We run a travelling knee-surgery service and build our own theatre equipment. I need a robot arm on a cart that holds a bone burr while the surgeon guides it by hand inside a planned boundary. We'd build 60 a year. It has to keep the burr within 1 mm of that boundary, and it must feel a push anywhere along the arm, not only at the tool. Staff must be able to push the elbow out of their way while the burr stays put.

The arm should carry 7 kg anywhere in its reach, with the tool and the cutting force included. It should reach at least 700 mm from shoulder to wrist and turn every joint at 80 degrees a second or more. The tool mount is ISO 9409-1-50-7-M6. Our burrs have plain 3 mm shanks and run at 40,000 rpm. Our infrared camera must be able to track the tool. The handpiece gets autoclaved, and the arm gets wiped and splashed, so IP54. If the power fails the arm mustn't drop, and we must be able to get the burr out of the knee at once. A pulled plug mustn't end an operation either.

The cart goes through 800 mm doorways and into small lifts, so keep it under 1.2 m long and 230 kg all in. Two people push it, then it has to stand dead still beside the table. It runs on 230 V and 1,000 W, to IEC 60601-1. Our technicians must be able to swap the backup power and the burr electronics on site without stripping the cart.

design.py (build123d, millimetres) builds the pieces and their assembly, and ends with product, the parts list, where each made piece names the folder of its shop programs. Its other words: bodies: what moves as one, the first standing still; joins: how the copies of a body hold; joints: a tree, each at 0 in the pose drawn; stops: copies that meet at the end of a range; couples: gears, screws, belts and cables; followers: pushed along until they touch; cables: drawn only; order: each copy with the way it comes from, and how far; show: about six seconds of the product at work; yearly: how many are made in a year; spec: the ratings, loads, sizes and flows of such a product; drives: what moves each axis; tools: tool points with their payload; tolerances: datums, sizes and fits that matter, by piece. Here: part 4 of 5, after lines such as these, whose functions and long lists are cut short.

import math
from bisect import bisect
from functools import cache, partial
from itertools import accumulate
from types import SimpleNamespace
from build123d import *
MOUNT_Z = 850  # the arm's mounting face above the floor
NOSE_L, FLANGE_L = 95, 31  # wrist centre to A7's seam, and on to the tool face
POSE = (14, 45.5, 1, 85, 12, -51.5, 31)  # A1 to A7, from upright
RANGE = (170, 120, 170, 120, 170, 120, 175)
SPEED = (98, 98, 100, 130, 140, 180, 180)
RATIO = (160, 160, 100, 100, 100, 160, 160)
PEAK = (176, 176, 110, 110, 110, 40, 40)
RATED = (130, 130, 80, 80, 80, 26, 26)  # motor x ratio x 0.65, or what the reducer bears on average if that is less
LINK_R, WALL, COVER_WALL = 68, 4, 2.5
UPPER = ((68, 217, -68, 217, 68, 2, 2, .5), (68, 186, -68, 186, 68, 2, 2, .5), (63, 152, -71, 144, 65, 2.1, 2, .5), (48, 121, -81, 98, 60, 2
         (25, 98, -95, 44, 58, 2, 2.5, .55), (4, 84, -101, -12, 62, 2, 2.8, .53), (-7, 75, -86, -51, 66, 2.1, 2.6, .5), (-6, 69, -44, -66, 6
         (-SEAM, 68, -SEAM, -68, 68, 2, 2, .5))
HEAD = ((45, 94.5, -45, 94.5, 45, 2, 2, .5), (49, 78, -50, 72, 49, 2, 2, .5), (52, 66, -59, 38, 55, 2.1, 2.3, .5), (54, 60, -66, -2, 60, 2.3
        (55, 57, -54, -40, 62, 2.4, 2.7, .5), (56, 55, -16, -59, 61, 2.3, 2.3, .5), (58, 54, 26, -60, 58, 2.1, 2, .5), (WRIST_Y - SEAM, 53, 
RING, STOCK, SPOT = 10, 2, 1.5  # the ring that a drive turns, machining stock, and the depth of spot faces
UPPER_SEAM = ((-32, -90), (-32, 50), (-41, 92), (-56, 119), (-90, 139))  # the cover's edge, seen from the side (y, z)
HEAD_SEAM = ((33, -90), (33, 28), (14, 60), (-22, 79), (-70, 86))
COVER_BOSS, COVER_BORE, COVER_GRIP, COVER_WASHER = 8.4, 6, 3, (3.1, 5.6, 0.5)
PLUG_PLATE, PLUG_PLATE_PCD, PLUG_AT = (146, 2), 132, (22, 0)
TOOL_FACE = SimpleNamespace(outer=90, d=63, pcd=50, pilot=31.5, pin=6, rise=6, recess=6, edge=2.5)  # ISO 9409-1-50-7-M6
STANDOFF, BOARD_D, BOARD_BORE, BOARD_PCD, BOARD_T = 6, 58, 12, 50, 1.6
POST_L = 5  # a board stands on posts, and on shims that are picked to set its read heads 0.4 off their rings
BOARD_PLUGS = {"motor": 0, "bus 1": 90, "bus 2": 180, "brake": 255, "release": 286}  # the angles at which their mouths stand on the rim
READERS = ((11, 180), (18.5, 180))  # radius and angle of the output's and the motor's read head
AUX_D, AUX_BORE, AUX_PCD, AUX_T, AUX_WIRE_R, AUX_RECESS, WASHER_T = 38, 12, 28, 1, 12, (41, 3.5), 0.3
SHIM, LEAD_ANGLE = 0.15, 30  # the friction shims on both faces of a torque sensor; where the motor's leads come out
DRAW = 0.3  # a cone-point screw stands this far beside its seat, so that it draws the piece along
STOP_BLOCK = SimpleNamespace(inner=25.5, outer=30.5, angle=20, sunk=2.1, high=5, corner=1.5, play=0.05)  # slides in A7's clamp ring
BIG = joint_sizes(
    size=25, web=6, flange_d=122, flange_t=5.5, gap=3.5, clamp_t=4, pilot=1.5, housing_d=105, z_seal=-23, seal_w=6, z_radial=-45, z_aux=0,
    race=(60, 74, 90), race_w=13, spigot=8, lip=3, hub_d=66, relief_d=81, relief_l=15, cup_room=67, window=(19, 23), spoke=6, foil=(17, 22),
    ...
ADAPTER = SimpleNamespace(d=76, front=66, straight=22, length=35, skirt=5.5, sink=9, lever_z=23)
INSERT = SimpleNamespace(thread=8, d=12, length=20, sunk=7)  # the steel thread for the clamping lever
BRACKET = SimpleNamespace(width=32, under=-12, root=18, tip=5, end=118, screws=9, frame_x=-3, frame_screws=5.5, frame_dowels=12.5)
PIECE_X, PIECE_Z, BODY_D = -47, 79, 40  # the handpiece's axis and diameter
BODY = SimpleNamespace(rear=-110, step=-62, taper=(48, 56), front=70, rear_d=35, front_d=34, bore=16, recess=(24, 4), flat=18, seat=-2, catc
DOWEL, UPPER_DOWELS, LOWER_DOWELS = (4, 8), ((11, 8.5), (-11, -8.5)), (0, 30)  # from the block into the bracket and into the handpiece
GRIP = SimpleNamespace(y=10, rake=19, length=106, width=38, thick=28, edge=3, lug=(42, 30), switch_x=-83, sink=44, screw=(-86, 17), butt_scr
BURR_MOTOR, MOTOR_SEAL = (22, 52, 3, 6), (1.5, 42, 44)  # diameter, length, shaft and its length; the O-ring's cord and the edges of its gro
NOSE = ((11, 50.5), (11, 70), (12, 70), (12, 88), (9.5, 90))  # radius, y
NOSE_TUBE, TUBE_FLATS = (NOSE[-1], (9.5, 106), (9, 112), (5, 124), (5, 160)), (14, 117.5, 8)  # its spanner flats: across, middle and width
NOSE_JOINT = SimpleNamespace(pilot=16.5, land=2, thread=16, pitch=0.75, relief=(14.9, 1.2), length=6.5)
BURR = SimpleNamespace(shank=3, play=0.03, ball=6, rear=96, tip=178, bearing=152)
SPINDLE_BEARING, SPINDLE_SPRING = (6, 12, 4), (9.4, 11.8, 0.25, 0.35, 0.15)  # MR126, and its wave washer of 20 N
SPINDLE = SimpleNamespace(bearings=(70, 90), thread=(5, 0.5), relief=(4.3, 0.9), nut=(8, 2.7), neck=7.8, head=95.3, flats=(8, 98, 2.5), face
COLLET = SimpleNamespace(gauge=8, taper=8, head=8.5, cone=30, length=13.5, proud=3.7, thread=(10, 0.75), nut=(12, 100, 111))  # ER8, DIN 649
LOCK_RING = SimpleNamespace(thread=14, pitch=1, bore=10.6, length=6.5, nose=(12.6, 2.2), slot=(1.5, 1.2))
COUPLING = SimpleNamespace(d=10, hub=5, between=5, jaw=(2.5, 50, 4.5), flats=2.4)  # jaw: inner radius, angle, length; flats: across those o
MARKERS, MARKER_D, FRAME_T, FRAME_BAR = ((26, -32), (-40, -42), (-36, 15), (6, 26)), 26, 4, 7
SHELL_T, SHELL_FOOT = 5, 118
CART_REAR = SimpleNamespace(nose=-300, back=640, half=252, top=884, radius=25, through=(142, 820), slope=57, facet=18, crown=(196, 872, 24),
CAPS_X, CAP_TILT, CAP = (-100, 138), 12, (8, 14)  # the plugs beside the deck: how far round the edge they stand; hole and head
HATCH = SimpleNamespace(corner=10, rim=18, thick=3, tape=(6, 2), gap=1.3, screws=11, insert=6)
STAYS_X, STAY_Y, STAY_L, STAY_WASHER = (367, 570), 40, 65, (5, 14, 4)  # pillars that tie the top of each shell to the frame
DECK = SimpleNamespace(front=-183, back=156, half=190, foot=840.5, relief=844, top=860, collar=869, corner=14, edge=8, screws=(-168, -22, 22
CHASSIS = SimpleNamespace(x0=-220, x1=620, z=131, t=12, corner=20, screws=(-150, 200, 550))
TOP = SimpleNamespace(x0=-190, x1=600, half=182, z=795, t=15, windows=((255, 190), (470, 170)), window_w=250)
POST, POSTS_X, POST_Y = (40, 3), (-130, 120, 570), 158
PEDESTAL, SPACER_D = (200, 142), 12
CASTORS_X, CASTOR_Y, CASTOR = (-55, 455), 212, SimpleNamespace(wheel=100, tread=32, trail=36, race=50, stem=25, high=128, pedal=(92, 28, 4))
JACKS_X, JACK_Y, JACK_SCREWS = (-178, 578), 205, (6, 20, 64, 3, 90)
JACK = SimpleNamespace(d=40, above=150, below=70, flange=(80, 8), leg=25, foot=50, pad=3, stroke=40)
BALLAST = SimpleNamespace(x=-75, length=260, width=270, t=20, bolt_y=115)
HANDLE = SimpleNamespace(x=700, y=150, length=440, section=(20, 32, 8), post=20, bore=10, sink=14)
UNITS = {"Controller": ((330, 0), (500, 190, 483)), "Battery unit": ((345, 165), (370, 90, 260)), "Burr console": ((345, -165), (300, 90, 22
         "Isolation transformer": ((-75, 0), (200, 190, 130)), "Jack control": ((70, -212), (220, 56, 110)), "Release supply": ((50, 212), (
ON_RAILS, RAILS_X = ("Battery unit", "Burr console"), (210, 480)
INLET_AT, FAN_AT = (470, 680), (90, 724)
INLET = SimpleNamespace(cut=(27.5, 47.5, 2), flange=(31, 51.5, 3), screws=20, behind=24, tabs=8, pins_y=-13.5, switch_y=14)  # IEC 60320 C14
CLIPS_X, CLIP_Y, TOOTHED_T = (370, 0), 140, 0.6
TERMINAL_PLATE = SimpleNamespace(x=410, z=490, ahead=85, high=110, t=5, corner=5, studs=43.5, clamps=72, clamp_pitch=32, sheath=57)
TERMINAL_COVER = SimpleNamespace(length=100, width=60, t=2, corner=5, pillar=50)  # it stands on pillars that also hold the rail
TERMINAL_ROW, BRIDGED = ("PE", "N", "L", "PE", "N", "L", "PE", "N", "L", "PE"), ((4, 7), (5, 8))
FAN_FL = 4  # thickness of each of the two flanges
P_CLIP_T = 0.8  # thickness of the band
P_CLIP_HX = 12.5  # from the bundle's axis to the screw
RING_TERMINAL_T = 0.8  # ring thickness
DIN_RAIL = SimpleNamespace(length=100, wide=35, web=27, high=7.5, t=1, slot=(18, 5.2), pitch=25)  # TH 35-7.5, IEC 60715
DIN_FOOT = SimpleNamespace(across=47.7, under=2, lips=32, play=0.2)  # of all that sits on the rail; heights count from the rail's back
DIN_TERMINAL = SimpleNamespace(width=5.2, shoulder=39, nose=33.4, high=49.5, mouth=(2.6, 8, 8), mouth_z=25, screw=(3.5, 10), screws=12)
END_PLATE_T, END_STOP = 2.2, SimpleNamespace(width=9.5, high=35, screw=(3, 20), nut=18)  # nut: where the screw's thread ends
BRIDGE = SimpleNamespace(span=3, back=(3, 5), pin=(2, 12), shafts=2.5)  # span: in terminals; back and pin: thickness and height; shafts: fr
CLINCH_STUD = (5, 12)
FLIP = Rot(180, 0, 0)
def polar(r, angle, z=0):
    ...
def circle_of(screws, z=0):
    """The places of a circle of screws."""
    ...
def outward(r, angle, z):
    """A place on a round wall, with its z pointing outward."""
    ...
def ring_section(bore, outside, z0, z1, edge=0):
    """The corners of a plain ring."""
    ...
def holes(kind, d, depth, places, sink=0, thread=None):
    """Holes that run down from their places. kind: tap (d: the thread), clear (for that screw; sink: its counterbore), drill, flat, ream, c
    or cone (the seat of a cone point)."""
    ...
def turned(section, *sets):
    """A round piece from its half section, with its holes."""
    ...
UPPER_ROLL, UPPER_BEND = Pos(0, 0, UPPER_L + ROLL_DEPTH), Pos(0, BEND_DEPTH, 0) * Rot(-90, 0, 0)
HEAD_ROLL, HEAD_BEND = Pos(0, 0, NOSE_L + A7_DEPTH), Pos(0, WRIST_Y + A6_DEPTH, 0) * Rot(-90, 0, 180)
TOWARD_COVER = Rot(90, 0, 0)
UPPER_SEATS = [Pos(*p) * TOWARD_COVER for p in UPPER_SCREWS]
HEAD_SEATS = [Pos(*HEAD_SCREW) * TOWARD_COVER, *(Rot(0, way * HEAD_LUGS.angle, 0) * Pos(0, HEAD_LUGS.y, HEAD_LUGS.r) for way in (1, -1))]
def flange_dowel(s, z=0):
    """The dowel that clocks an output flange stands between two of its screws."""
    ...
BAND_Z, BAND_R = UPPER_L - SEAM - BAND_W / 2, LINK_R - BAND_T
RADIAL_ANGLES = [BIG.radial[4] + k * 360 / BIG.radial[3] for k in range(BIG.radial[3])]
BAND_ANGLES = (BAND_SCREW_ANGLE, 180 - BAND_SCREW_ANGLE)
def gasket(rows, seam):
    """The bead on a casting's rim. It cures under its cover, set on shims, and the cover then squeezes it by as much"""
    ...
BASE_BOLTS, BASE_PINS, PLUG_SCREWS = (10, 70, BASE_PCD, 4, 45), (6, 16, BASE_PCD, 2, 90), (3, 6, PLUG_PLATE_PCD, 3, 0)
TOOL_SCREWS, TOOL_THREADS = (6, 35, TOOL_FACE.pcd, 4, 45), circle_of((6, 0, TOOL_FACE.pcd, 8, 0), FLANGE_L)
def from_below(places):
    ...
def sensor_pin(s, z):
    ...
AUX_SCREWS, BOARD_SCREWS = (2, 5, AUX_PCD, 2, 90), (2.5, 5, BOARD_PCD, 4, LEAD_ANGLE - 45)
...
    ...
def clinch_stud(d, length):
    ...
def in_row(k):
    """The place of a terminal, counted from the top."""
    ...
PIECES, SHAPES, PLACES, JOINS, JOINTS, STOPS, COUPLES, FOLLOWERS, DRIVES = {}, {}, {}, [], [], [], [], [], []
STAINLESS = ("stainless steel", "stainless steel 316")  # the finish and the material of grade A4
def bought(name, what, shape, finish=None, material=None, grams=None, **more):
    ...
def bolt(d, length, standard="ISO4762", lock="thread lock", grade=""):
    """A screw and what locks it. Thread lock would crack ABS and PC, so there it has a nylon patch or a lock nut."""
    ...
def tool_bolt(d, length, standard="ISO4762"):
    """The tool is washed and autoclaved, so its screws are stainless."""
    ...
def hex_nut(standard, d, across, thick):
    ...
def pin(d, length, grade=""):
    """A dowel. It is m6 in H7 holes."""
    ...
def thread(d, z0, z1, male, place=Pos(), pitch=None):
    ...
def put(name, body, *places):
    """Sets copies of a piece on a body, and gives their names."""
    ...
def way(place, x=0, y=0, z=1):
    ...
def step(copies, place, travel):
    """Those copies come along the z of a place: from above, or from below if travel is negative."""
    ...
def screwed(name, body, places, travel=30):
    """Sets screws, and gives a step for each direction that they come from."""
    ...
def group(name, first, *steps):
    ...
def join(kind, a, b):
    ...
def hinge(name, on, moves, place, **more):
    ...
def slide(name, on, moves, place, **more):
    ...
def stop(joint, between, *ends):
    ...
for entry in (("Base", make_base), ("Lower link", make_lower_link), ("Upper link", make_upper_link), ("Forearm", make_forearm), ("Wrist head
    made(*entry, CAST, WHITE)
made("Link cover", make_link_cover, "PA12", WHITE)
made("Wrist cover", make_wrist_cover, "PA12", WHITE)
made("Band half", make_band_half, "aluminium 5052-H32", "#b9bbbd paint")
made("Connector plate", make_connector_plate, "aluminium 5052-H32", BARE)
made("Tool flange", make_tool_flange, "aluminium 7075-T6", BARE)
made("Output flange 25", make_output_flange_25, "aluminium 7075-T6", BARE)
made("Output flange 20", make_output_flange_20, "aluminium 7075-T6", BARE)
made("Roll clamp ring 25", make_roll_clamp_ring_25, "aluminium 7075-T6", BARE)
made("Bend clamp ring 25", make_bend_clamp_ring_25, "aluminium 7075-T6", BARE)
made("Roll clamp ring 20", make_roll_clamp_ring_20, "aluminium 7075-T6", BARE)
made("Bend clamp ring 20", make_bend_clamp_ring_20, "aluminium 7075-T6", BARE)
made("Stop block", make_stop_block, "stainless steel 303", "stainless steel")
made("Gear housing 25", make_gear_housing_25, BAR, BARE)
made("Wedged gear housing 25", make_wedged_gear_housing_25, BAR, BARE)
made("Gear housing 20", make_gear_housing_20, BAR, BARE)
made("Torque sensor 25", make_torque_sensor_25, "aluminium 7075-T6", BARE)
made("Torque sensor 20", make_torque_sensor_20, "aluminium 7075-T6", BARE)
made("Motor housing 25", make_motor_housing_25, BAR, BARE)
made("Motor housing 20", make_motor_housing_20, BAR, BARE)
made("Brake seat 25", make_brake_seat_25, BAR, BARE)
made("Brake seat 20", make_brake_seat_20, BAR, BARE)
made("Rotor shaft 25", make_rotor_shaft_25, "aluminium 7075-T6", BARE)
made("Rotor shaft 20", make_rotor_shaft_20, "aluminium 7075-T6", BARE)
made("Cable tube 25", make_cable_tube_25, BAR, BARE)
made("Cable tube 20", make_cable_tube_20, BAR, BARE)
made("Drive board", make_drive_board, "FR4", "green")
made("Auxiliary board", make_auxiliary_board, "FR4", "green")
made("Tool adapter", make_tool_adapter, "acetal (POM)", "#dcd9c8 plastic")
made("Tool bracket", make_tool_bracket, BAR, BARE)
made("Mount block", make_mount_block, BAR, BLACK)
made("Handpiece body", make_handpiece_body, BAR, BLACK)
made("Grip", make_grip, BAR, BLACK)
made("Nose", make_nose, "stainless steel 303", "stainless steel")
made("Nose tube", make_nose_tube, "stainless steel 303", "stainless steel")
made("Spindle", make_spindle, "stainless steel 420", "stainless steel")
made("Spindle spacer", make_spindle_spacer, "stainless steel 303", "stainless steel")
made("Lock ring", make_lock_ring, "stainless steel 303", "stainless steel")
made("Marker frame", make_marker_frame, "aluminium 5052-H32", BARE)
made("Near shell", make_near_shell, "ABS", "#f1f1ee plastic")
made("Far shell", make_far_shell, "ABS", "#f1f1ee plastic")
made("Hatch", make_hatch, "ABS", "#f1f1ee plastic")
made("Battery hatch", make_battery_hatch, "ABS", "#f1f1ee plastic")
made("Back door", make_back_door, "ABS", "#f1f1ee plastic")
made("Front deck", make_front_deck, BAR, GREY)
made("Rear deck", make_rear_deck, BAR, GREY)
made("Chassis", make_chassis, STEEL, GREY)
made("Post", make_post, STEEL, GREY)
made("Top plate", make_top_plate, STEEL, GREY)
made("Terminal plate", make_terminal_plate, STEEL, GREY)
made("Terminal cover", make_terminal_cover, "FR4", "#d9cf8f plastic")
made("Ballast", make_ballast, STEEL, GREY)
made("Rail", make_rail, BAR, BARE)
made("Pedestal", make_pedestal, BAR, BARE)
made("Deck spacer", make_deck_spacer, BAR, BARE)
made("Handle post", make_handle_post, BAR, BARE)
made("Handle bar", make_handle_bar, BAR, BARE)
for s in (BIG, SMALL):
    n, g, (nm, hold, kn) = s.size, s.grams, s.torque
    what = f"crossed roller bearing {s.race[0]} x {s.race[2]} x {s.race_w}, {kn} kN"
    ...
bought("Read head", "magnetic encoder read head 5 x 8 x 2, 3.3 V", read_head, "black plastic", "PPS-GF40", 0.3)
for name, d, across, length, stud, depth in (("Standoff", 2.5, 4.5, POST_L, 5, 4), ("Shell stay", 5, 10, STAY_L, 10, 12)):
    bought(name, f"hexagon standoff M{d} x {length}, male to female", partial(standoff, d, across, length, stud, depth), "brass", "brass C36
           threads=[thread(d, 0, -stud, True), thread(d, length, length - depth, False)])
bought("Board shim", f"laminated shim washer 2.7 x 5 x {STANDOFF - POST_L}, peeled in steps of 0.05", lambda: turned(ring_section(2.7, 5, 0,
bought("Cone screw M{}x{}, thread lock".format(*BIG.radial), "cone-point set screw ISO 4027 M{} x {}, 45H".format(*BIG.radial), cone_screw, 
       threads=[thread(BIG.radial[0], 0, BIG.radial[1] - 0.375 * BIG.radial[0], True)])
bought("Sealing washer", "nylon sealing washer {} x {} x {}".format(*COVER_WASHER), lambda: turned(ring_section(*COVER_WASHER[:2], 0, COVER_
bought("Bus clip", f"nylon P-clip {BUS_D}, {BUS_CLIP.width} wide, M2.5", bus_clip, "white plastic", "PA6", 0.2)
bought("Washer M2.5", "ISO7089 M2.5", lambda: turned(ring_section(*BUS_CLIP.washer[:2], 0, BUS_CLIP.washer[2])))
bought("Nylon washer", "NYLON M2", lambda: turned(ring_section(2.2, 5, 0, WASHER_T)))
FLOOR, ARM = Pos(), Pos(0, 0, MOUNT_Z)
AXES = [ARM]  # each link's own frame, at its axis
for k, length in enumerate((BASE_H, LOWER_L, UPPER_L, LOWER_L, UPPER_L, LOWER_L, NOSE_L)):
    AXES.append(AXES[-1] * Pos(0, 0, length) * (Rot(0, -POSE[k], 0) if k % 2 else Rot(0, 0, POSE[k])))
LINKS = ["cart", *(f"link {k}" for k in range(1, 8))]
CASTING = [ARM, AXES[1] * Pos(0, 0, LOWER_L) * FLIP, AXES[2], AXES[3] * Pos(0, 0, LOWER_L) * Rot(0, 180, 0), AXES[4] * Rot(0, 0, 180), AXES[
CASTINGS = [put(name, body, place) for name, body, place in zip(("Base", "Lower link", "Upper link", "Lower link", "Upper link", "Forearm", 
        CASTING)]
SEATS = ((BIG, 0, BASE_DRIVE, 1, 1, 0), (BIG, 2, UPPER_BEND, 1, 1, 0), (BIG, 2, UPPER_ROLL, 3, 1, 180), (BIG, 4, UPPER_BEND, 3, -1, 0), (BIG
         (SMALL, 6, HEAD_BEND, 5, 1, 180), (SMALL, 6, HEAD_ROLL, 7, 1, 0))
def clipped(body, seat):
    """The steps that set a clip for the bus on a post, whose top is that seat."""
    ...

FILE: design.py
def drive(k):
    """Sets all the pieces of the drive of axis k + 1, and gives the steps that build it."""
    s, house, seat, link, sign, zero = SEATS[k]
    n, axis, at = s.size, f"A{k + 1}", CASTING[house] * seat
    out = at * Rot(0, 0, zero + sign * POSE[k])
    fixed, moving, spinning = LINKS[house], LINKS[link], f"{axis} rotor"
    what = f"strain wave reducer, cup component set {n}, {RATIO[k]} to 1, {s.gear[RATIO[k]]}, hollow wave generator"
    for name, shape, grams in zip(("Circular spline", "Flexspline", "Wave generator"), (circular_spline, flexspline, wave_generator), s.grams["gear"]):
        bought(f"{name} {n}x{RATIO[k]}", what, partial(shape, s), "steel", "alloy steel 42CrMo4", grams)

    wedged = seat is UPPER_ROLL
    housing, race, can, spring, lid, brake, stator, windings = (put(f"{name} {n}", fixed, at) for name in (
        "Wedged gear housing" if wedged else "Gear housing", "Roller bearing outer ring", "Motor housing", "Wave washer", "Brake seat", "Brake", "Stator", "Stator windings"))
    flange, inner, sensor, gauges, upper_shim, lower_shim, tube, absolute, seal = (put(f"{name} {n}", moving, out) for name in (
        "Output flange", "Roller bearing inner ring", "Torque sensor", "Strain gauges", "Flange shim", "Cup shim", "Cable tube", "Output encoder ring", "Lip seal"))
    clamp = put(f"{'Bend' if k % 2 else 'Roll'} clamp ring {n}", fixed, at * Rot(0, 0, zero))
    cord = put(f"O-ring {n}", fixed, at * Pos(0, 0, sum(seal_groove(s, wedged)[1:]) / 2))
    shaft, rotor, disc, incremental = (put(f"{name} {n}", spinning, at) for name in ("Rotor shaft", "Rotor", "Brake disc", "Motor encoder ring"))
    spline, cup, wave = (put(f"{name} {n}x{RATIO[k]}", body, place) for name, body,
                         place in (("Circular spline", fixed, at), ("Flexspline", moving, out), ("Wave generator", spinning, at)))
    front, rear = (put(f"Ball bearing outer ring {n}", fixed, at * Pos(0, 0, z)) + put(f"Ball bearing inner ring {n}", spinning, at * Pos(0, 0, z)) for z in (s.z_mount, s.z_ball))
    steady = put(f"Tube bearing outer ring {n}", spinning, at * Pos(0, 0, s.z_steady)) + put(f"Tube bearing inner ring {n}", moving, out * Pos(0, 0, s.z_steady))
    clock = put(pin(*s.dowel[:2]), moving, out * flange_dowel(s, -s.dowel[2]))
    key = put(pin(3, s.key), moving, out * sensor_pin(s, s.z_split - s.key / 2))
    under, well = at * Pos(0, 0, s.z_board) * Rot(0, 0, LEAD_ANGLE) * FLIP, out * Pos(0, 0, s.z_aux)
    board, aux = put("Drive board", fixed, under), put("Auxiliary board", moving, well * Pos(0, 0, WASHER_T))
    readers = put("Read head", fixed, *(under * Rot(0, 0, a) * Pos(r, 0, 0) for r, a in READERS))
    lead_hole = at * outward(s.can_d / 2, LEAD_ANGLE, s.z_tail + 3)
    bush, liners = put(f"Lead bush {n}", fixed, lead_hole), put(f"Tube bush {n}", moving, well, out * Pos(0, 0, s.z_rear - 4.1) * FLIP)
    washers = put("Nylon washer", moving, *(well * p for p in circle_of(AUX_SCREWS)))
    for a, b in ((stator, can), (rotor, shaft), (tube, flange), (gauges, sensor)):
        join("glue", a, b)
    for a, b in ((clock, flange), (key, flange), (seal, CASTINGS[link]), (bush, can), (liners + absolute, tube), (front[1:] + rear[1:] + steady[:1] + incremental, shaft)):
        join("press", a, b)
    join("solder", readers, board)

    def screws(circle, body, place, z, up=True):
        return screwed(bolt(*circle[:2]), body, [place * (p if up else p * FLIP) for p in circle_of(circle, z)], circle[1] + 20)

    ring_screws, slider = [], []
    if s.motor:
        ring_screws, motor_screws = screws(s.ring, fixed, at, ring_heads(s), False), screws(s.motor, fixed, at, s.z_mount + s.motor[0] + 0.5, False)
    else:  # the screws are laid into the can's flutes, and the key passes beside the brake
        motor_screws = [{"put": put(bolt(*s.ring[:2]), fixed, at * p * Pos(0, 0, ring_heads(s)) * FLIP), "path": [way(at, z=-s.ring[1] - 4), way(at, *p.position)]}
                        for p in circle_of(s.ring)]
    if seat is HEAD_ROLL:
        stop_block = put("Stop block", "stop block", at * Pos(0, 0, s.z_clamp - STOP_BLOCK.sunk))
        slider = [step(stop_block, at, 10)]
        hinge("A7 stop", fixed, "stop block", at * Pos(0, 0, s.z_clamp), range=[-BLOCK_TRAVEL, BLOCK_TRAVEL])
        stop("A7 stop", stop_block + clamp, -BLOCK_TRAVEL, BLOCK_TRAVEL)
        FOLLOWERS.append({"joint": "A7 stop", "between": stop_block + flange, "pushed": True})
    posts = [at * p for p in from_below(circle_of(BOARD_SCREWS, s.z_rear))]
    # The bus is clipped where it leaves the tube, on a post in place of one of the board's screws, and on the output flange of each bend axis. It ends before A7's tube.
    plug, clips = "bus 2" if s is BIG else "bus 1", []
    board_clip, flange_clip = under * clip_seat(BOARD_PCD / 2, BOARD_PLUGS[plug] - 45, BOARD_T + POST_L), out * clip_seat(*s.clip, STANDOFF)
    board_screws = [under * Pos(*polar(BOARD_PCD / 2, BOARD_PLUGS[plug] + a, BOARD_T)) for a in range(45, 360, 90)]
    if seat is not HEAD_ROLL:
        board_screws, clips = board_screws[:-1], clipped(fixed, board_clip)
    if k % 2:
        clips += [*screwed("Board shim", moving, [flange_clip * Pos(0, 0, -STANDOFF)]), *clipped(moving, flange_clip)]
    cartridge = group(
        f"{axis} drive", housing, step(race + inner, at, 30), step(clamp, at, 20), *screws(s.clamp, fixed, at, s.z_clamp), *slider,
        group(f"{axis} flange", flange, step(clock, at, 20), step(key, at, -20)), step([f"@{axis} flange"], at, 40),
        group(f"{axis} sensor", sensor, step(gauges, at, 10), step(upper_shim, at, 10)), step([f"@{axis} sensor"], at, -70), *screws(s.sensor, moving, out, -s.sensor_sink),
        step(lower_shim, at, -50), step(cup, at, -60), *screws(s.cup, moving, out, s.z_cup - s.boss[2], False), step(spline, at, -30), *ring_screws,
        group(f"{axis} motor", can, step(stator + windings, at, -50), step(bush, lead_hole, 10),
              group(f"{axis} shaft", shaft, step(rotor, at, -60), step(front, at, 30), step(rear, at, -40)), step([f"@{axis} shaft"], at, -80),
              step(spring, at, -40), step(lid, at, -40), step(brake + disc, at, -40), *screws(s.brake, fixed, at, s.z_rear + s.brake_sink, False),
              step(wave, at, 20), *screws(s.wave, spinning, at, s.z_ring - s.wave[0])),
        step([f"@{axis} motor"], at, -40), *motor_screws,
        step(tube, at, -140), step(liners[:1], at, 15), step(steady, at, -20), step(incremental, at, -20), step(absolute, at, -20), step(liners[1:], at, -15),
        *screwed("Board shim", fixed, posts), *screwed("Standoff", fixed, [p * Pos(0, 0, STANDOFF - POST_L) for p in posts]),
        group(f"{axis} board", board, step(readers, at, 10)), step([f"@{axis} board"], at, -20), *screwed(bolt(*BOARD_SCREWS[:2]), fixed, board_screws),
        step(washers, at, 10), step(aux, at, 10), *screws(AUX_SCREWS, moving, well, WASHER_T + AUX_T), *clips)
    onto_link = [cartridge, step([f"@{axis} drive"], at, -60), *screws(s.out, moving, out, -s.flange_t, False), step(seal, at, -150), step(cord, at, -120)]
    if wedged:  # no driver reaches behind this web: six cone points wedge the housing onto it with 22 kN, and the band keeps them in
        into_housing = screwed("Cone screw M{}x{}, thread lock".format(*s.radial), fixed, [at * outward(s.radial[2] / 2, a, s.z_radial - DRAW) for a in RADIAL_ANGLES])
    elif s is BIG:
        into_housing = screws(s.mount, fixed, at, s.z_web + SPOT, False)
    else:
        into_housing = screwed(bolt(*s.mount[:2], "ISO10642"), fixed, [at * p for p in from_below(circle_of(s.mount, s.z_web))], 150)

    hinge(axis, LINKS[k], LINKS[k + 1], AXES[k + 1] * (Rot(90, 0, 0) if k % 2 else Pos()), range=[-RANGE[k] - POSE[k], RANGE[k] - POSE[k]])
    hinge(spinning, fixed, spinning, at * (Pos() if sign > 0 else FLIP))
    COUPLES.append({"follows": spinning, "drive": axis, "ratio": -RATIO[k], "between": wave + cup, "unit": True})
    DRIVES.append({"joint": axis, "by": stator + rotor, "rated": RATED[k], "peak": PEAK[k], "speed": SPEED[k], "brake": True})
    return SimpleNamespace(s=s, at=at, out=out, under=under, fixed=fixed, moving=moving, plug=plug, board_clip=board_clip, flange_clip=flange_clip,
                           onto_link=onto_link, into_housing=into_housing)


A1, A2, A3, A4, A5, A6, A7 = CARTRIDGES = [drive(k) for k in range(7)]


def close_up(k, name, rows, seam, seats, travel=60):
    """The steps that close link k with its cover."""
    side = CASTING[k] * TOWARD_COVER
    bead = put(bought(f"{name} gasket", "formed-in-place silicone gasket, grey", partial(gasket, rows, seam), "#a9abad rubber", "silicone", 1.5), LINKS[k], CASTING[k])
    join("glue", bead, CASTINGS[k])
    return [{"put": bead, "in_place": "poured"}, step(put(f"{name} cover", LINKS[k], CASTING[k]), side, 120),
            *screwed("Sealing washer", LINKS[k], [CASTING[k] * p * Pos(0, 0, COVER_GRIP) for p in seats], travel),
            *screwed(bolt(3, 8), LINKS[k], [CASTING[k] * p * Pos(0, 0, COVER_GRIP + COVER_WASHER[2]) for p in seats], travel)]


def band(k):
    """The steps that close the band at the end of link k."""
    halves = [CASTING[k] * Pos(0, 0, BAND_Z) * Rot(0, 0, half) for half in (0, 180)]
    return [*(step(put("Band half", LINKS[k], p), p * Rot(-90, 0, 0), 80) for p in halves),
            *screwed(bolt(3, 8, "ISO10642"), LINKS[k], [p * outward(LINK_R, a, 0) for p in halves for a in BAND_ANGLES])]


def panel(name, what, head, depth, finish, grams):
    """A bought part for a 22 mm hole."""
    return bought(name, what, partial(panel_part, head, depth), finish, "PA6", grams, threads=[thread(22, 0, -PANEL_THREAD, True, pitch=1.5)])


def panel_mounted(name, place, thick):
    """The steps that set it in a wall, with its ring nut."""
    ring = bought("Panel nut", "ring nut M22 x 1.5", lambda: turned(ring_section(22, PANEL_NUT[0], 0, PANEL_NUT[1], 0.5)), "black plastic", "PA6", 4,
                  threads=[thread(22, 0, PANEL_NUT[1], False, pitch=1.5)])
    return [step(put(name, "cart", place), place, 70), step(put(ring, "cart", place * Pos(0, 0, -thick - PANEL_NUT[1])), place, -60)]


ARM_PLUG = ARM * Pos(*PLUG_AT) * FLIP
ARM_STEPS = group(
    "arm", CASTINGS[0],
    group("shoulder", CASTINGS[1], *A1.onto_link, *A2.onto_link), step(["@shoulder"], A1.at, 140), *A1.into_housing,
    step(CASTINGS[2], A2.at, -140), *A2.into_housing,
    group("elbow", CASTINGS[3], *A3.onto_link, *A4.onto_link), step(["@elbow"], A3.at, 140), *A3.into_housing,
    step(CASTINGS[4], A4.at, -140), *A4.into_housing,
    group("forearm", CASTINGS[5], *A5.onto_link, *A6.onto_link), step(["@forearm"], A5.at, 140), *A5.into_housing,
    group("wrist", CASTINGS[6], group("flange", CASTINGS[7], *A7.onto_link), step(["@flange"], A7.at, 90), *A7.into_housing),
    step(["@wrist"], A6.at, -100), *A6.into_housing,
    *band(2), *band(4), *close_up(2, "Link", UPPER, UPPER_SEAM, UPPER_SEATS), *close_up(4, "Link", UPPER, UPPER_SEAM, UPPER_SEATS),
                  *close_up(6, "Wrist", HEAD, HEAD_SEAM, HEAD_SEATS, 25),
    group("connector", put("Connector plate", "cart", ARM), *panel_mounted(panel("Arm connector", "keyed hybrid connector, 2 x 20 A and 10 signal poles", SOCKET_HEAD, 16,
            "nickel", 60), ARM_PLUG, PLUG_PLATE[1])),
    step(["@connector"], ARM, -40), *screwed(bolt(*PLUG_SCREWS[:2]), "cart", [ARM * p * FLIP for p in circle_of(PLUG_SCREWS)]))

# ---------------------------------------------------------------- the tool
TOOL = AXES[7] * Pos(0, 0, FLANGE_L)
PIECE, HANDLE_AT, HAND = TOOL * ALONG_BURR, TOOL * Pos(0, 0, PIECE_Z), LINKS[7]
MOTOR = "brushless motor 22 x 52, autoclavable, sealed shaft, 24 V, 40000 rpm, 30 mN m"
bought("Burr motor", MOTOR, burr_motor, "stainless steel", "stainless steel 303", 105)
bought("Burr motor shaft", MOTOR, motor_shaft, "steel", "stainless steel 420", 2.2)
bought("Handpiece O-ring", f"ORING {BURR_MOTOR[0]}x{MOTOR_SEAL[0]}", partial(o_ring, BURR_MOTOR[0], MOTOR_SEAL[0]), "black rubber", "rubber EPDM")
bought("Burr", f"round fluted bone burr {BURR.ball}, plain shank {BURR.shank}, {BURR.tip - BURR.rear} long", burr, "steel", "stainless steel 420", 5)
for ring, inner in (("outer", False), ("inner", True)):
    bought(f"Burr bearing {ring} ring", "sealed ball bearing 683, 3 x 7 x 3, stainless", partial(ball_ring, 3, 7, 3, inner), "steel", "stainless steel 420", 0.2)
    bought(f"Spindle bearing {ring} ring", "sealed ball bearing MR126, {} x {} x {}, stainless, ceramic balls, 60000 rpm".format(*SPINDLE_BEARING),
           partial(ball_ring, *SPINDLE_BEARING, inner), "steel", "stainless steel 420", 0.8)
bought("Spindle wave washer", "wave spring washer {1} x {0} x {2}, stainless, 20 N".format(*SPINDLE_SPRING), partial(wave_washer, SPINDLE_SPRING, NOSE_LIP, 3), "stainless steel",
       "stainless spring steel 301", flexible=True)
bought("Spindle nut", "thin nut DIN 439 M{} x {}, A4, thread lock".format(*SPINDLE.thread), partial(nut, SPINDLE.thread[0], *SPINDLE.nut), *STAINLESS,
       threads=[thread(SPINDLE.thread[0], 0, SPINDLE.nut[1], False, pitch=SPINDLE.thread[1])])
bought("Collet", f"spring collet ER8, {BURR.shank} mm, stainless, run-out 0.005", collet, "stainless steel", "stainless steel 420", 2.5)
bought("Collet nut", "collet nut ER8, M{} x {}, stainless, balanced".format(*COLLET.thread), collet_nut, "stainless steel", "stainless steel 420", 4.5,
       threads=[thread(COLLET.thread[0], COLLET.nut[1], COLLET_RIM - 1, False, pitch=COLLET.thread[1])])
bought("Coupling hub", f"jaw coupling hub {COUPLING.d}, bore {BURR_MOTOR[2]}, stainless, balanced, 60000 rpm", coupling_hub, "stainless steel", "stainless steel 303", 3.2,
       threads=[thread(2, 0, (BURR_MOTOR[2] - COUPLING.d) / 2, False, p) for p in HUB_SCREWS])
bought("Coupling spider", f"elastic spider for a jaw coupling {COUPLING.d}, autoclavable, 0.5 N m, takes 0.06 of offset", coupling_spider, "black rubber", "rubber FKM", 0.4)

for name, *threads in (
        ("Nose", (LOCK_RING.thread, NOSE[0][1], RING_THREAD_END, False, LOCK_RING.pitch), (NOSE_JOINT.thread, PILOT_END + NOSE_JOINT.relief[1], NOSE_END, True, NOSE_JOINT.pitch)),
        ("Nose tube", (NOSE_JOINT.thread, PILOT_END + 1, TUBE_THREAD_END, False, NOSE_JOINT.pitch),
         (LOCK_SCREW[0], NOSE_TUBE[-1][1] - LOCK_SCREW[2], NOSE_TUBE[-1][1], False, LOCK_SCREW[1])),
        ("Lock ring", (LOCK_RING.thread, RING_REAR, RING_NOSE, True, LOCK_RING.pitch))):
    PIECES[name]["threads"] = [thread(*sizes, pitch=pitch) for *sizes, pitch in threads]
bought("Hollow lock screw", "hollow lock screw M{} x {} x {}, thread lock".format(*LOCK_SCREW), lock_screw, "stainless steel", "stainless steel 303",
       threads=[thread(LOCK_SCREW[0], 0, 1.7 - LOCK_SCREW[2], True, pitch=LOCK_SCREW[1])])
bought("Nose screw", "knurled thumb screw M5 x 10 with a cone point", thumb_screw, "blackened steel", "stainless steel 303", threads=[thread(5, 0, 8, True)])
CONNECTOR, BUTTON = "sealed push-pull connector, 8 poles, autoclavable, with bend relief", "sealed push button 10 mm, normally open, 24 V"
bought("Handpiece socket", CONNECTOR, handpiece_socket, "stainless steel", "stainless steel 303", 14)
bought("Handpiece plug", CONNECTOR, handpiece_plug, "stainless steel", "stainless steel 303", 24)
bought("Bend relief", CONNECTOR, bend_relief, "grey rubber", "silicone", 2)
bought("Trigger case", BUTTON, trigger_case, "black plastic", "PPSU", 3)
bought("Trigger", BUTTON, trigger, "black plastic", "PPSU", 1)
MARKER_UNIT = "snap-on retro-reflective tracking marker, sphere 11.5 in a dish of 26, with its post"
bought("Marker", MARKER_UNIT, marker, "black plastic", "PC", 3)
bought("Marker post", MARKER_UNIT, lambda: turned(MARKER_POST, holes("flat", 4, MARKER_THREAD, [FLIP])), "stainless steel", "stainless steel 303", 1.3,
       threads=[thread(4, 0, MARKER_THREAD, False)])
bought("Sleeve", f"flanged compression limiter M6 x {SLEEVE.length}", sleeve, "stainless steel", "stainless steel 303", 4)
bought("Thread insert", f"threaded insert M{INSERT.thread} x {INSERT.length}, outside M{INSERT.d}, self-locking",
       lambda: turned(ring_section(INSERT.thread, INSERT.d, -INSERT.length, 0, 0.4)), "stainless steel", "stainless steel 303", 9,
       threads=[thread(INSERT.d, 0, -INSERT.length, True), thread(INSERT.thread, 0, -INSERT.length, False)])
bought("Clamp lever", f"clamping lever M{INSERT.thread} x {LEVER_THREAD} with a cone point", clamp_lever, "stainless steel", "stainless steel 303", 22,
       threads=[thread(INSERT.thread, 0, LEVER_THREAD, True)])
BODY_COPY, GRIP_COPY, MOTOR_COPY, NOSE_COPY = put("Handpiece body", HAND, PIECE), put("Grip", HAND, HANDLE_AT), put("Burr motor", HAND, PIECE), put("Nose", HAND, PIECE)
FRAME_AT, RIDGE, REAR_AT = TOOL * Pos(0, 0, BRACKET.end), TOOL * FROM_TOP, PIECE * Pos(0, 0, BODY.rear + BODY.recess[1])
TRIGGER_AT = HANDLE_AT * GRIP_HOLES[1].places[0]
BLOCK_AT = TOOL * Plane((BLOCK_FOOT, 0, PIECE_Z), x_dir=(0, 1, 0), z_dir=(1, 0, 0)).location
SHAFT_COPY, SPINDLE_COPY, COLLET_COPY = (put(name, "spindle", PIECE) for name in ("Burr motor shaft", "Spindle", "Collet"))
HUBS_AT = [PIECE * Pos(0, 0, SHAFT_END), PIECE * Pos(0, 0, TAIL) * FLIP]
HUBS, SPIDER = put("Coupling hub", "spindle", *HUBS_AT), put("Coupling spider", "spindle", HUBS_AT[0])
BURR_COPY, TUBE_COPY, SOCKET_COPY = put("Burr", "cutter", PIECE), put("Nose tube", HAND, PIECE), put("Handpiece socket", HAND, REAR_AT)
NUT_COPY, BLOCK_COPY, BRACKET_COPY = put("Collet nut", "collet nut", PIECE), put("Mount block", HAND, BLOCK_AT), put("Tool bracket", HAND, TOOL)
TRIGGER_COPIES = put("Trigger case", HAND, TRIGGER_AT) + put("Trigger", "trigger", TRIGGER_AT)
TOOL_PIN = put(pin(TOOL_FACE.pin, 16, "A4"), HAND, TOOL * Pos(TOOL_FACE.pcd / 2, 0, -8))
BLOCK_PINS = put(pin(*DOWEL, "A4"), HAND, *(BLOCK_AT * p * Pos(0, 0, -DOWEL[1] / 2) for p in BLOCK_HOLES[1].places))
FRAME_PINS = put(pin(3, 10, "A4"), HAND, *(FRAME_AT * Pos(x, y, FRAME_T - 10) for x, y in FRAME_DOWELS))
TIP_BEARING, REAR_BEARING, FRONT_BEARING = (put(f"{name} bearing outer ring", HAND, PIECE * Pos(0, 0, z)) + put(f"{name} bearing inner ring", "spindle", PIECE * Pos(0, 0, z))
                                            for name, z in zip(("Burr", "Spindle", "Spindle"), (BURR.bearing, *SPINDLE.bearings)))


def hub_screws(hub):
    """The steps that set a coupling hub's two screws on the flats of its shaft."""
    return screwed(tool_bolt(2, 3, "ISO4026"), "spindle", [hub * p * Pos(0, 0, 3 + (COUPLING.flats - COUPLING.d) / 2) for p in HUB_SCREWS])


# The handpiece's wiring is shut in: by the O-ring round the motor, by the bonded socket, trigger and grip, and by the locked threads.
# Plug, markers, nose and burr come off, and the rest goes into the autoclave: all its steel is stainless, and its aluminium is anodised all over, which also tightens the pressed dowels.
# All that turns with the burr is symmetric. The spindle is balanced to G2.5 with its bearings and hub before it goes into the nose, and its lock ring is thread-locked.
for a, b in ((SOCKET_COPY, BODY_COPY), (TRIGGER_COPIES[:1], GRIP_COPY), (GRIP_COPY, BODY_COPY)):
    join("glue", a, b)
for a, b in ((TOOL_PIN, CASTINGS[7]), (TIP_BEARING[:1], TUBE_COPY), (REAR_BEARING[1:] + FRONT_BEARING[1:], SPINDLE_COPY), (HUBS, SPIDER), (BLOCK_PINS, BLOCK_COPY),
             (FRAME_PINS, BRACKET_COPY)):
    join("press", a, b)
NOSE_STEPS = group(
    "nose", NOSE_COPY,
    group("spindle", SPINDLE_COPY, step(put("Spindle wave washer", HAND, PIECE), PIECE, -50), step(FRONT_BEARING, PIECE, -50), step(put("Spindle spacer", "spindle", PIECE), PIECE, -40),
          step(REAR_BEARING, PIECE, -30), *screwed("Spindle nut", "spindle", [PIECE * Pos(0, 0, SPINDLE.bearings[0]) * FLIP]), step(HUBS[1:], PIECE, -20), *hub_screws(HUBS_AT[1])),
    step(["@spindle"], PIECE, -70), step(put("Lock ring", HAND, PIECE), PIECE, -30), step(COLLET_COPY, PIECE, 20), step(NUT_COPY, PIECE, 20),
    group("nose tube", TUBE_COPY, step(TIP_BEARING, PIECE, 20), *screwed("Hollow lock screw", HAND, [PIECE * Pos(0, 0, NOSE_TUBE[-1][1])])),
    step(["@nose tube"], PIECE, 30), step(BURR_COPY, PIECE, 80))
TOOL_STEPS = [
    step(TOOL_PIN, TOOL, 20), step(put("Tool adapter", HAND, TOOL), TOOL, 20), *screwed("Thread insert", HAND, [TOOL * LEVER_AT * Pos(0, 0, -INSERT.sunk)], 40),
    step(put("Sleeve", HAND, *(TOOL * p for p in circle_of(TOOL_SCREWS))), TOOL, 40),
    *screwed(tool_bolt(*TOOL_SCREWS[:2]), HAND, [TOOL * p for p in circle_of(TOOL_SCREWS, ADAPTER.length - ADAPTER.sink)], 50),
    group("handpiece", BODY_COPY, step(put("Handpiece O-ring", HAND, PIECE * Pos(0, 0, sum(MOTOR_SEAL[1:]) / 2)), PIECE, 40),
          group("burr motor", MOTOR_COPY + SHAFT_COPY, step(HUBS[:1], PIECE, 20), *hub_screws(HUBS_AT[0]), step(SPIDER, PIECE, 20)),
          step(["@burr motor"], PIECE, 90), *screwed(tool_bolt(4, 6, "ISO4026"), HAND, [PIECE * outward(BURR_MOTOR[0] / 2 + 6, 0, BODY.set_screw)]),
          NOSE_STEPS, step(["@nose"], PIECE, 40), *screwed("Nose screw", HAND, [PIECE * outward(NOSE[0][0], 90, BODY.catch)]), step(SOCKET_COPY, PIECE, -40),
          group("grip", GRIP_COPY, step(TRIGGER_COPIES, TRIGGER_AT, 30), *screwed(tool_bolt(4, 6, "ISO7380"), HAND, [HANDLE_AT * GRIP_HOLES[3].places[0]]),
                *screwed(tool_bolt(2, 6), HAND, [HANDLE_AT * GRIP_HOLES[-1].places[0]])),
          step(["@grip"], RIDGE, -20), *screwed(tool_bolt(5, 50), HAND, [HANDLE_AT * GRIP_BOLT * Pos(0, 0, GRIP.sink)], 120),
          group("block", BLOCK_COPY, step(BLOCK_PINS[:2], RIDGE, 20), step(BLOCK_PINS[2:], RIDGE, -20)), step(["@block"], RIDGE, 20),
          *screwed(tool_bolt(3, 10, "ISO4026"), HAND, [BLOCK_AT * BLOCK_SCREW * Pos(0, 0, -1)]), step(BRACKET_COPY, RIDGE, 20),
          *screwed(tool_bolt(4, 40), HAND, [TOOL * p * Pos(0, 0, -BRACKET_SINK) for p in BRACKET_HOLES[0].places], 70), step(FRAME_PINS, TOOL, 20),
          group("tracker", put("Marker frame", HAND, FRAME_AT),
                *(step(put("Marker post", HAND, p) + put("Marker", HAND, p), TOOL, 20) for p in (FRAME_AT * Pos(x, y, FRAME_T) for x, y in MARKERS)),
                *screwed(tool_bolt(4, 8, "ISO7380"), HAND, [FRAME_AT * Pos(x, y) * FLIP for x, y in MARKERS])),
          step(["@tracker"], TOOL, 20), *screwed(tool_bolt(3, 10), HAND, [FRAME_AT * Pos(x, y, FRAME_T) for x, y in FRAME_SCREWS])),
    step(["@handpiece"], TOOL, 40), *screwed("Clamp lever", HAND, [TOOL * LEVER_AT * Pos(0, 0, TONGUE_X - ADAPTER.d / 2)], 50),
    step(put("Handpiece plug", HAND, REAR_AT) + put("Bend relief", HAND, REAR_AT), PIECE, -30)]
join("snap", ["Handpiece plug-1"], SOCKET_COPY)
slide("trigger", HAND, "trigger", TRIGGER_AT * FLIP, range=[0, GRIP.travel], holds_by=TRIGGER_COPIES)
stop("trigger", TRIGGER_COPIES, 0, GRIP.travel)
hinge("burr", HAND, "spindle", PIECE)
hinge("collet nut", "spindle", "collet nut", PIECE * Pos(0, 0, SPINDLE.face), type="screw", pitch=COLLET.thread[1], range=[0, 360], holds_by=NUT_COPY + COLLET_COPY)
slide("burr change", "spindle", "cutter", PIECE * Pos(0, 0, SPINDLE.face), range=[0, 70], after={"collet nut": 360}, comes_out=True, holds_by=COLLET_COPY + BURR_COPY)
DRIVES.append({"joint": "burr", "by": MOTOR_COPY + SHAFT_COPY, "rated": 0.03, "peak": 0.1, "speed": 240000, "brake": False})

# ---------------------------------------------------------------- the cart
CASTOR_UNIT = "swivel castor 100 x 32 with a total-lock brake, stem M12 x 25, 100 kg"
bought("Castor stem", CASTOR_UNIT, castor_stem, "zinc steel", "steel", 82, threads=[thread(12, CASTOR.high, CASTOR.high + CASTOR.stem, True)])
bought("Castor fork", CASTOR_UNIT, castor_fork, "zinc steel", "steel", 218)
bought("Castor wheel", CASTOR_UNIT, castor_wheel, "#6f7275 rubber", "PA6", 230)
JACK_UNIT = f"electric screw jack actuator 24 V, 1500 N, stroke {JACK.stroke}, self-locking, with a rubber-soled foot"
bought("Jack body", JACK_UNIT, jack_body, "aluminium", "aluminium 6061-T6", 900)
bought("Jack leg", JACK_UNIT, jack_leg, "stainless steel", "stainless steel 304", 600)
bought("Jack pad", JACK_UNIT, jack_pad, "#6f7275 rubber", "rubber NBR", 10)
for name, what, grams in (("Controller", "seven-axis robot controller, 19 inch, 230 V 1000 VA in, 48 V 20 A peak out, fused, two-channel stop with contactor and stop relay, brake chopper", 23000),
                          ("Battery unit", "medical backup battery unit 230 V 1500 VA, charging with 90 W at most, with fuse and cell protection", 17000),
                          ("Burr console", "surgical motor console 230 V in, 24 V 8 A out", 6000),
                          ("Isolation transformer", "medical isolation transformer 230 V 1500 VA with filter", 16000),
                          ("Jack control", "actuator control box, four channels, 230 V in, 24 V 8 A out, fused, two-channel stop and enable inputs, feet-down contact", 1800),
                          ("Release supply", "isolated backup supply 230 V in, 48 V 1 A out, with its own battery, fuse and cell protection", 900)):
    bought(name, what, partial(cabinet, name), "#55585c paint", "steel", grams, threads=[thread(6, 0, -14, False, p) for p in unit_feet(name)])
panel("Emergency stop", "emergency stop button 40, four break contacts, 24 V 6 A", STOP_HEAD, 47, "#c0281e plastic", 60)
panel("Tool socket", "keyed push-pull socket and plug, 8 poles, 10 A", SOCKET_HEAD, 20, "stainless steel", 60)
panel("Brake release", "sealed push button 22 in a guard collar, held to run, two make and two break contacts, 48 V 2 A", GUARDED_HEAD, 47, "#e3b81c plastic", 40)
panel("Start button", "sealed push button 22 with a lamp, 24 V", BUTTON_HEAD, 47, "#2f8f4e plastic", 40)
panel("Jack switch", "sealed key switch 22, up, off and down, sprung to off, 24 V", KNOB_HEAD, 47, "black plastic", 45)
panel("Main switch", "sealed rotary switch 22, two poles, 230 V 16 A", KNOB_HEAD, 47, "black plastic", 70)
panel("Foot switch socket", "keyed push-pull socket, 6 poles, with a cap", CAPPED_HEAD, 20, "stainless steel", 30)
panel("Data socket", "sealed RJ45 socket, isolated to 4 kV, with a cap", CAPPED_HEAD, 30, "black plastic", 25)
bought("Mains inlet", "IEC appliance inlet with switch and fuse, C14, 10 A, screwed", mains_inlet, "black plastic", "PA6", 30)
FAN_UNIT = "axial fan 120 x 120 x 25, 24 V, 135 m3/h"
bought("Fan frame", FAN_UNIT, make_fan_frame, "black plastic", "pbt, glass-filled", 101.5)
bought("Fan rotor", FAN_UNIT, make_fan_rotor, "dark grey plastic", "pbt, glass-filled, on a steel ring magnet", 70)
bought("Fan leads", FAN_UNIT, make_fan_leads, "red plastic", "copper wire in pvc", 0.18)
CLAMP_UNIT, TERMINAL_UNIT = "P-clip 8 mm, band 12 wide, rubber-lined steel, M5", "crimp ring terminal M5, blue, 1.5-2.5 mm2"
bought("Cable clamp band", CLAMP_UNIT, make_p_clip_band, "zinc steel", "zinc steel", 4.9)
bought("Cable clamp liner", CLAMP_UNIT, make_p_clip_liner, "black rubber", "rubber", 0.9, flexible=True)
bought("Earth terminal", TERMINAL_UNIT, make_ring_terminal_terminal, "tin", "copper, tinned", 0.76)
bought("Earth terminal sleeve", TERMINAL_UNIT, make_ring_terminal_sleeve, "blue plastic", "pvc", 0.09)
bought("Washer M5", "ISO7089 M5", lambda: turned(ring_section(5.3, 10, 0, 1)))
bought("Toothed washer", "serrated lock washer M5", lambda: turned(ring_section(5.3, 10, 0, TOOTHED_T)), "zinc steel", "spring steel")
bought("Clinch stud", "STUD M{}x{}".format(*CLINCH_STUD), partial(clinch_stud, *CLINCH_STUD))
bought("Terminal pillar", f"hexagon standoff M5 x {TERMINAL_COVER.pillar}, female to female", partial(nut, 5, 8, TERMINAL_COVER.pillar), "brass", "brass C360",
       threads=[thread(5, *ends, False) for ends in ((0, 12), (TERMINAL_COVER.pillar, TERMINAL_COVER.pillar - 12))])
bought("DIN rail", f"slotted top-hat rail TH 35-7.5, IEC 60715, {DIN_RAIL.length} long", din_rail, "zinc steel", "galvanised steel DX51D", 32)
CORE_COLOURS = {"L": "brown", "N": "blue", "PE": "green"}
for pole, what, colour, grams in (("L", "24 A, grey", "light grey", 7.3), ("N", "24 A, blue", "blue", 7.3), ("PE", "for protective earth, its foot bonds to the rail", "green", 10)):
    bought(f"Rail terminal {pole}", f"rail terminal 2.5 mm2 {what}", din_terminal, f"{colour} plastic", "PA6-GF30 V0", grams)
bought("Terminal end plate", f"end plate {END_PLATE_T} for rail terminals", partial(din_block, END_PLATE_T), "light grey plastic", "PA6 V0", 2.5)
END_STOP_UNIT = f"end stop {END_STOP.width} for a 35 mm rail, with its clamping screw"
bought("Terminal end stop", END_STOP_UNIT, end_stop, "light grey plastic", "PA6 V0", 12, threads=[thread(END_STOP.screw[0], END_STOP.nut, DIN_RAIL.high, False)])
bought("End stop screw", END_STOP_UNIT, partial(screw, "ISO4762", *END_STOP.screw), "zinc steel", "steel", 1.5, threads=[thread(END_STOP.screw[0], 0, -END_STOP.screw[1], True)])
bought("Terminal bridge", f"insulated plug-in bridge for rail terminals, from 1 to {1 + BRIDGE.span}, pitch {DIN_TERMINAL.width}, 24 A", plug_in_bridge, "red plastic", "copper, tinned", 2)
CHASSIS_COPY, TOP_COPY, POST_COPIES = put("Chassis", "cart", FLOOR), put("Top plate", "cart", FLOOR), put("Post", "cart", *pairs(POSTS_X, POST_Y, CHASSIS_TOP))
join("weld", POST_COPIES, CHASSIS_COPY)
join("weld", POST_COPIES, TOP_COPY)
SIDEWAYS, BACKWARD = Rot(90, 0, 0), FROM_TOP
CART_STEPS = [{"put": CHASSIS_COPY}, step(POST_COPIES, FLOOR, 20), step(TOP_COPY, FLOOR, 20)]
TERMINAL_PLATE_COPY = put("Terminal plate", "cart", TERMINALS_PLACE)
STUD_COPIES = put("Clinch stud", "cart", *(TERMINALS_PLACE * p * Pos(0, 0, -TERMINAL_PLATE.t) for p in RAIL_STUDS))
join("press", STUD_COPIES, TERMINAL_PLATE_COPY)
join("weld", TERMINAL_PLATE_COPY, [POST_COPIES[-2]])
CART_STEPS += [group("terminal plate", TERMINAL_PLATE_COPY, step(STUD_COPIES, TERMINALS_PLACE, -20)), step(["@terminal plate"], TERMINALS_PLACE, -20)]
RINGS_AT = [p * Pos(0, 0, TOOTHED_T) * Rot(0, 0, 180) for p in EARTH_PLACES]  # the frame's earth studs, on spots that are left bare
CLAMPS_AT, CLAMP_LEGS = [p * Rot(0, 0, -90) * Pos(-P_CLIP_HX, 0) for p in CLIP_PLACES], 2 * P_CLIP_T + 0.2
CART_STEPS += [*screwed("Toothed washer", "cart", EARTH_PLACES), *(step(put("Earth terminal", "cart", p) + put("Earth terminal sleeve", "cart", p), p, 30) for p in RINGS_AT),
               *(step(put("Cable clamp band", "cart", p) + put("Cable clamp liner", "cart", p), p, 30) for p in CLAMPS_AT),
               *screwed("Washer M5", "cart", [p * Pos(0, 0, CLAMP_LEGS) for p in CLIP_PLACES]),
               *screwed(bolt(5, 12), "cart", [*(p * Pos(0, 0, RING_TERMINAL_T) for p in RINGS_AT), *(p * Pos(0, 0, CLAMP_LEGS + 1) for p in CLIP_PLACES)])]
# The rail is the earth bar: the PE terminals' feet grip it, and it lies on a strip of the plate that is left bare.
ROW_END = len(TERMINAL_ROW) * DIN_TERMINAL.width / 2
DIN_RAIL_COPY, ROW_COPIES = put("DIN rail", "cart", TERMINALS_PLACE), [put(f"Rail terminal {pole}", "cart", in_row(k))[0] for k, pole in enumerate(TERMINAL_ROW)]
END_PLATE_COPY = put("Terminal end plate", "cart", TERMINALS_PLACE * Pos(ROW_END + END_PLATE_T / 2, 0))
END_STOPS_AT = [TERMINALS_PLACE * Pos(x, 0) for x in (-ROW_END - END_STOP.width / 2, ROW_END + END_PLATE_T + END_STOP.width / 2)]
END_STOPS = put("Terminal end stop", "cart", *(p * Pos(0, 0, DIN_FOOT.play) for p in END_STOPS_AT))
BRIDGES = put("Terminal bridge", "cart", *(in_row(sum(ends) / 2) * shaft for ends, shaft in zip(BRIDGED, pairs([0], BRIDGE.shafts, DIN_TERMINAL.high))))
for one, ends in zip(BRIDGES, BRIDGED):
    join("press", [ROW_COPIES[k] for k in ends], [one])

# The row slides down the rail past the upper stud, so that stud gets its pillar last.
UPPER_PILLAR, LOWER_PILLAR = ([*screwed("Toothed washer", "cart", [p], 60), *screwed("Terminal pillar", "cart", [p * Pos(0, 0, TOOTHED_T)], 60)]
                              for p in (TERMINALS_PLACE * stud * Pos(0, 0, DIN_RAIL.t) for stud in RAIL_STUDS))
CART_STEPS += [step(DIN_RAIL_COPY, TERMINALS_PLACE, 20), *LOWER_PILLAR,
               *(step([one], FLOOR, DIN_RAIL.length) for one in (END_STOPS[0], *ROW_COPIES[::-1], *END_PLATE_COPY, END_STOPS[1])),
               *screwed("End stop screw", "cart", [p * Pos(0, 0, DIN_RAIL.t + END_STOP.screw[1]) for p in END_STOPS_AT], 40), *UPPER_PILLAR, step(BRIDGES, TERMINALS_PLACE, 20),
               *(step(put("Cable clamp band", "cart", TERMINALS_PLACE * p) + put("Cable clamp liner", "cart", TERMINALS_PLACE * p), TERMINALS_PLACE, 30) for p in LEAD_CLAMPS.values()),
               *screwed("Washer M5", "cart", [TERMINALS_PLACE * p * Pos(0, 0, CLAMP_LEGS) for p in LEAD_SCREWS]),
               *screwed(bolt(5, 12), "cart", [TERMINALS_PLACE * p * Pos(0, 0, CLAMP_LEGS + 1) for p in LEAD_SCREWS])]
CART_STEPS += [*(step(put("Ballast", "cart", Pos(BALLAST.x, 0, CHASSIS_TOP + k * BALLAST.t)), BACKWARD, -320) for k in range(2)),
               *screwed(bolt(10, 50), "cart", pairs([BALLAST.x], BALLAST.bolt_y, CHASSIS_TOP + 2 * BALLAST.t), 60)]
CART_STEPS += [*(step(put("Rail", "cart", *rails), rails[0] * FROM_TOP, 200) for rails in RAIL_PLACES.values()),
               *screwed(bolt(6, 25), "cart", [p * Pos(0, 0, CHASSIS.t) for p in RAIL_BOLTS], 80)]
for name in (name for name in UNITS if name not in ON_RAILS):
    x, y, z = unit_place(name).position
    CART_STEPS += [step(put(name, "cart", unit_place(name)), SIDEWAYS if y else BACKWARD, -math.copysign(200, y) if y else math.copysign(600, x)),
                   *screwed(bolt(6, round(z - CHASSIS.z) + 8), "cart", from_below(unit_screws(name, CHASSIS.z)), 80)]
# One key switch runs the four jacks, and the control evens out their loads by their currents. Down, they carry the cart; up, their feet are 37 off the floor, and the castors' brakes hold it.
for k, place in enumerate(JACK_PLACES, 1):
    jack = put("Jack body", "cart", place) + put("Jack leg", f"jack {k}", place)
    CART_STEPS += [step(jack + put("Jack pad", f"jack {k}", place), FLOOR, -170),
                   *screwed(bolt(*JACK_SCREWS[:2]), "cart", [place * p for p in from_below(circle_of(JACK_SCREWS, -JACK.flange[1]))], 160)]
    slide(f"jack {k}", "cart", f"jack {k}", place, range=[0, JACK.stroke])
    stop(f"jack {k}", jack, 0, JACK.stroke)
    DRIVES.append({"joint": f"jack {k}", "by": jack, "rated": 1500, "peak": 2000, "speed": 10, "brake": True})
for k, place in enumerate(pairs(CASTORS_X, CASTOR_Y, CHASSIS.z - CASTOR.high), 1):
    axle = place * Pos(CASTOR.trail, 0, CASTOR.wheel / 2) * SIDEWAYS
    CART_STEPS.append(step(put("Castor stem", "cart", place) + put("Castor fork", f"castor {k}", place) + put("Castor wheel", f"wheel {k}", axle), FLOOR, -30))
    hinge(f"swivel {k}", "cart", f"castor {k}", place * Pos(0, 0, CASTOR.high - 8))
    hinge(f"roll {k}", f"castor {k}", f"wheel {k}", axle)
CART_STEPS += screwed(hex_nut("ISO4032", 12, 18, 10.8), "cart", pairs(CASTORS_X, CASTOR_Y, CHASSIS_TOP))
for name in ON_RAILS:
    CART_STEPS += [step(put(name, "cart", unit_place(name)), SIDEWAYS, -math.copysign(200, UNITS[name][0][1])), *screwed(bolt(6, 16), "cart", flange_screws(name))]
BASE_DOWELS, PEDESTAL_COPY = put(pin(*BASE_PINS[:2]), "cart", *circle_of(BASE_PINS, MOUNT_Z - 7)), put("Pedestal", "cart", FLOOR)
join("press", BASE_DOWELS, PEDESTAL_COPY)
CART_STEPS += [step(PEDESTAL_COPY, FLOOR, 20), step(BASE_DOWELS, FLOOR, 20), ARM_STEPS, step(["@arm"], FLOOR, 60),
               *screwed(bolt(*BASE_BOLTS[:2]), "cart", from_below(circle_of(BASE_BOLTS, TOP.z)), 80)]


def fan_place(side):
    """A fan's outlet face lies on the inside of the back wall, with its leads hanging down."""
    wall = Plane(back_place(*FAN_AT, side)).offset(-SHELL_T)
    return Plane(wall.origin, x_dir=wall.z_dir.cross(Vector(0, 0, 1)), z_dir=-wall.z_dir).location


def fan_mounted(side):
    """The steps that set a fan behind the vents of a shell; its nuts come in from its open corners."""
    wall, body = back_place(*FAN_AT, side), "near fan" if side > 0 else "far fan"
    seat = fan_place(side)
    hinge(body, "cart", body, seat)
    nuts = [{"put": put(hex_nut("ISO10511", 4, 7, 5), "cart", seat * p * Pos(0, 0, FAN_FL)), "path": [way(seat, z=8), way(seat, *(p.position / 2))]} for p in FAN_SCREWS]
    return [step(put("Fan frame", "cart", seat) + put("Fan rotor", body, seat) + put("Fan leads", "cart", seat), wall, -40),
            *screwed(bolt(4, 16, "ISO7380", None), "cart", [wall * p for p in FAN_SCREWS]), *nuts]


INLET_STEPS = [step(put("Mains inlet", "cart", INLET_PLACE), INLET_PLACE, 50),
               *screwed(bolt(3, 14, "ISO10642", None), "cart", [INLET_PLACE * p * Pos(0, 0, INLET.flange[2]) for p in INLET_SCREWS]),
               *screwed(hex_nut("ISO10511", 3, 5.5, 4), "cart", [INLET_PLACE * p * Pos(0, 0, -SHELL_T) * FLIP for p in INLET_SCREWS], 40)]
for name, shape, length in (("Hatch", partial(hatch_tape, 1), 1310), ("Battery hatch", partial(hatch_tape, -1), 1730), ("Door", door_tape, 1300)):
    bought(f"{name} tape", "self-adhesive foam sealing tape {} x {}, {} long".format(*HATCH.tape, length), shape, "grey rubber", "foam")
bought("Hatch insert", f"INSERT M4x{HATCH.insert}", lambda: turned(ring_section(4, 5, -HATCH.insert, 0)))
bought("Hole plug", "rubber blanking plug {}, head {}, white".format(*CAP), hole_plug, "#f1f0e6 rubber", "silicone")
bought("Stay washer", "rubber sealing washer {} x {} x {}".format(*STAY_WASHER), lambda: turned(ring_section(*STAY_WASHER[:2], 0, STAY_WASHER[2])), "black rubber", "rubber EPDM")
for name, d in (("Spacer bush", SPACER_D), ("Handle bush", HANDLE.post)):
    bought(name, f"flanged rubber bush {d} x {d + 2 * BUSH_WALL}", partial(post_bush, d), "grey rubber", "rubber EPDM")
SEALS = [put(bought(f"{name} seam seal", f"rubber H-section for panels of {SHELL_T}, white, {length} long", partial(seam_seal, end), "#f1f1ee rubber", "rubber EPDM"), "cart", FLOOR)[0]
         for name, end, length in (("Front", -1, 900), ("Rear", 1, 770))]
SHELLS = {1: put("Near shell", "cart", FLOOR), -1: put("Far shell", "cart", FLOOR)}
join("glue", SEALS, SHELLS[1])  # bonded to the near shell; the far one is pushed into them
# The terminals' cover goes on through the battery's opening, when the main switch in the far shell is wired too.
COVER_AT = TERMINALS_PLACE * Pos(0, 0, DIN_RAIL.t + TOOTHED_T + TERMINAL_COVER.pillar)
COVER_STEPS = [step(put("Terminal cover", "cart", COVER_AT), COVER_AT, 80),
               *screwed(bolt(5, 12), "cart", [COVER_AT * p * Pos(0, 0, TERMINAL_COVER.t) for p in RAIL_STUDS], 80)]
CART_STEPS += [*screwed("Shell stay", "cart", pairs(STAYS_X, STAY_Y, TOP_Z)), *screwed("Stay washer", "cart", pairs(STAYS_X, STAY_Y, TOP_Z + STAY_L))]
for side, name, lid, own in ((1, "near shell", "Hatch", [step(SEALS, SIDEWAYS, -20)]), (-1, "far shell", "Battery hatch", INLET_STEPS)):
    wall = hatch_place(side)
    tape, inserts = put(f"{lid} tape", "cart", wall), put("Hatch insert", "cart", *(wall * p * Pos(0, 0, HATCH.gap) for p in hatch_screws(side)))
    rear_inserts = put("Hatch insert", "cart", *(DOOR_PLACE * p * Pos(0, 0, HATCH.gap) for p in door_screws(side)))
    plugs = put("Hole plug", "cart", *(cap_place(x, side) for x in CAPS_X))
    join("glue", tape, SHELLS[side])
    join("press", inserts + rear_inserts + plugs, SHELLS[side])
    CART_STEPS += [group(name, SHELLS[side], step(inserts + tape, wall, 20), step(rear_inserts, back_place(*FAN_AT, side), 20), step(plugs, cap_place(0, side), 20),
                         *(one for fitting, place in panel_places(side) for one in panel_mounted(fitting, place, SHELL_T)), *own, *fan_mounted(side)),
                   step([f"@{name}"], SIDEWAYS, side * 300),
                   *screwed(bolt(5, 12, "ISO7380", "nylon patch"), "cart", [on_side(x, CHASSIS.z + CHASSIS.t / 2, side) for x in CHASSIS.screws]),
                   *screwed(bolt(5, 16, "ISO7380", "nylon patch"), "cart", [Pos(x, -side * STAY_Y, CART_REAR.top - (STAY_Y - 5) * LEAN) for x in STAYS_X]),
                   *COVER_STEPS * (side < 0), step(put(lid, "cart", wall * Pos(0, 0, HATCH.gap)), wall, 20),
                   *screwed(bolt(4, 10, "ISO7380", "nylon patch"), "cart", [wall * p * Pos(0, 0, HATCH.gap + HATCH.thick) for p in hatch_screws(side)])]
# Behind the door lie the controller's fuses and plugs, and it slides out there level on the chassis. The arm's bolts are reached through the battery's opening.
DOOR_COPY, DOOR_TAPE = put("Back door", "cart", DOOR_PLACE), put("Door tape", "cart", DOOR_PLACE)
join("glue", DOOR_TAPE, DOOR_COPY)
CART_STEPS += [group("door", DOOR_COPY, step(DOOR_TAPE, DOOR_PLACE, -20)), step(["@door"], DOOR_PLACE, 20),
               *screwed(bolt(4, 10, "ISO7380", "nylon patch"), "cart", [DOOR_PLACE * p * Pos(0, 0, HATCH.gap + HATCH.thick) for side in (1, -1) for p in door_screws(side)])]
SPACERS = put("Deck spacer", "cart", *pairs(DECK.screws, DECK.screw_y, TOP_Z))
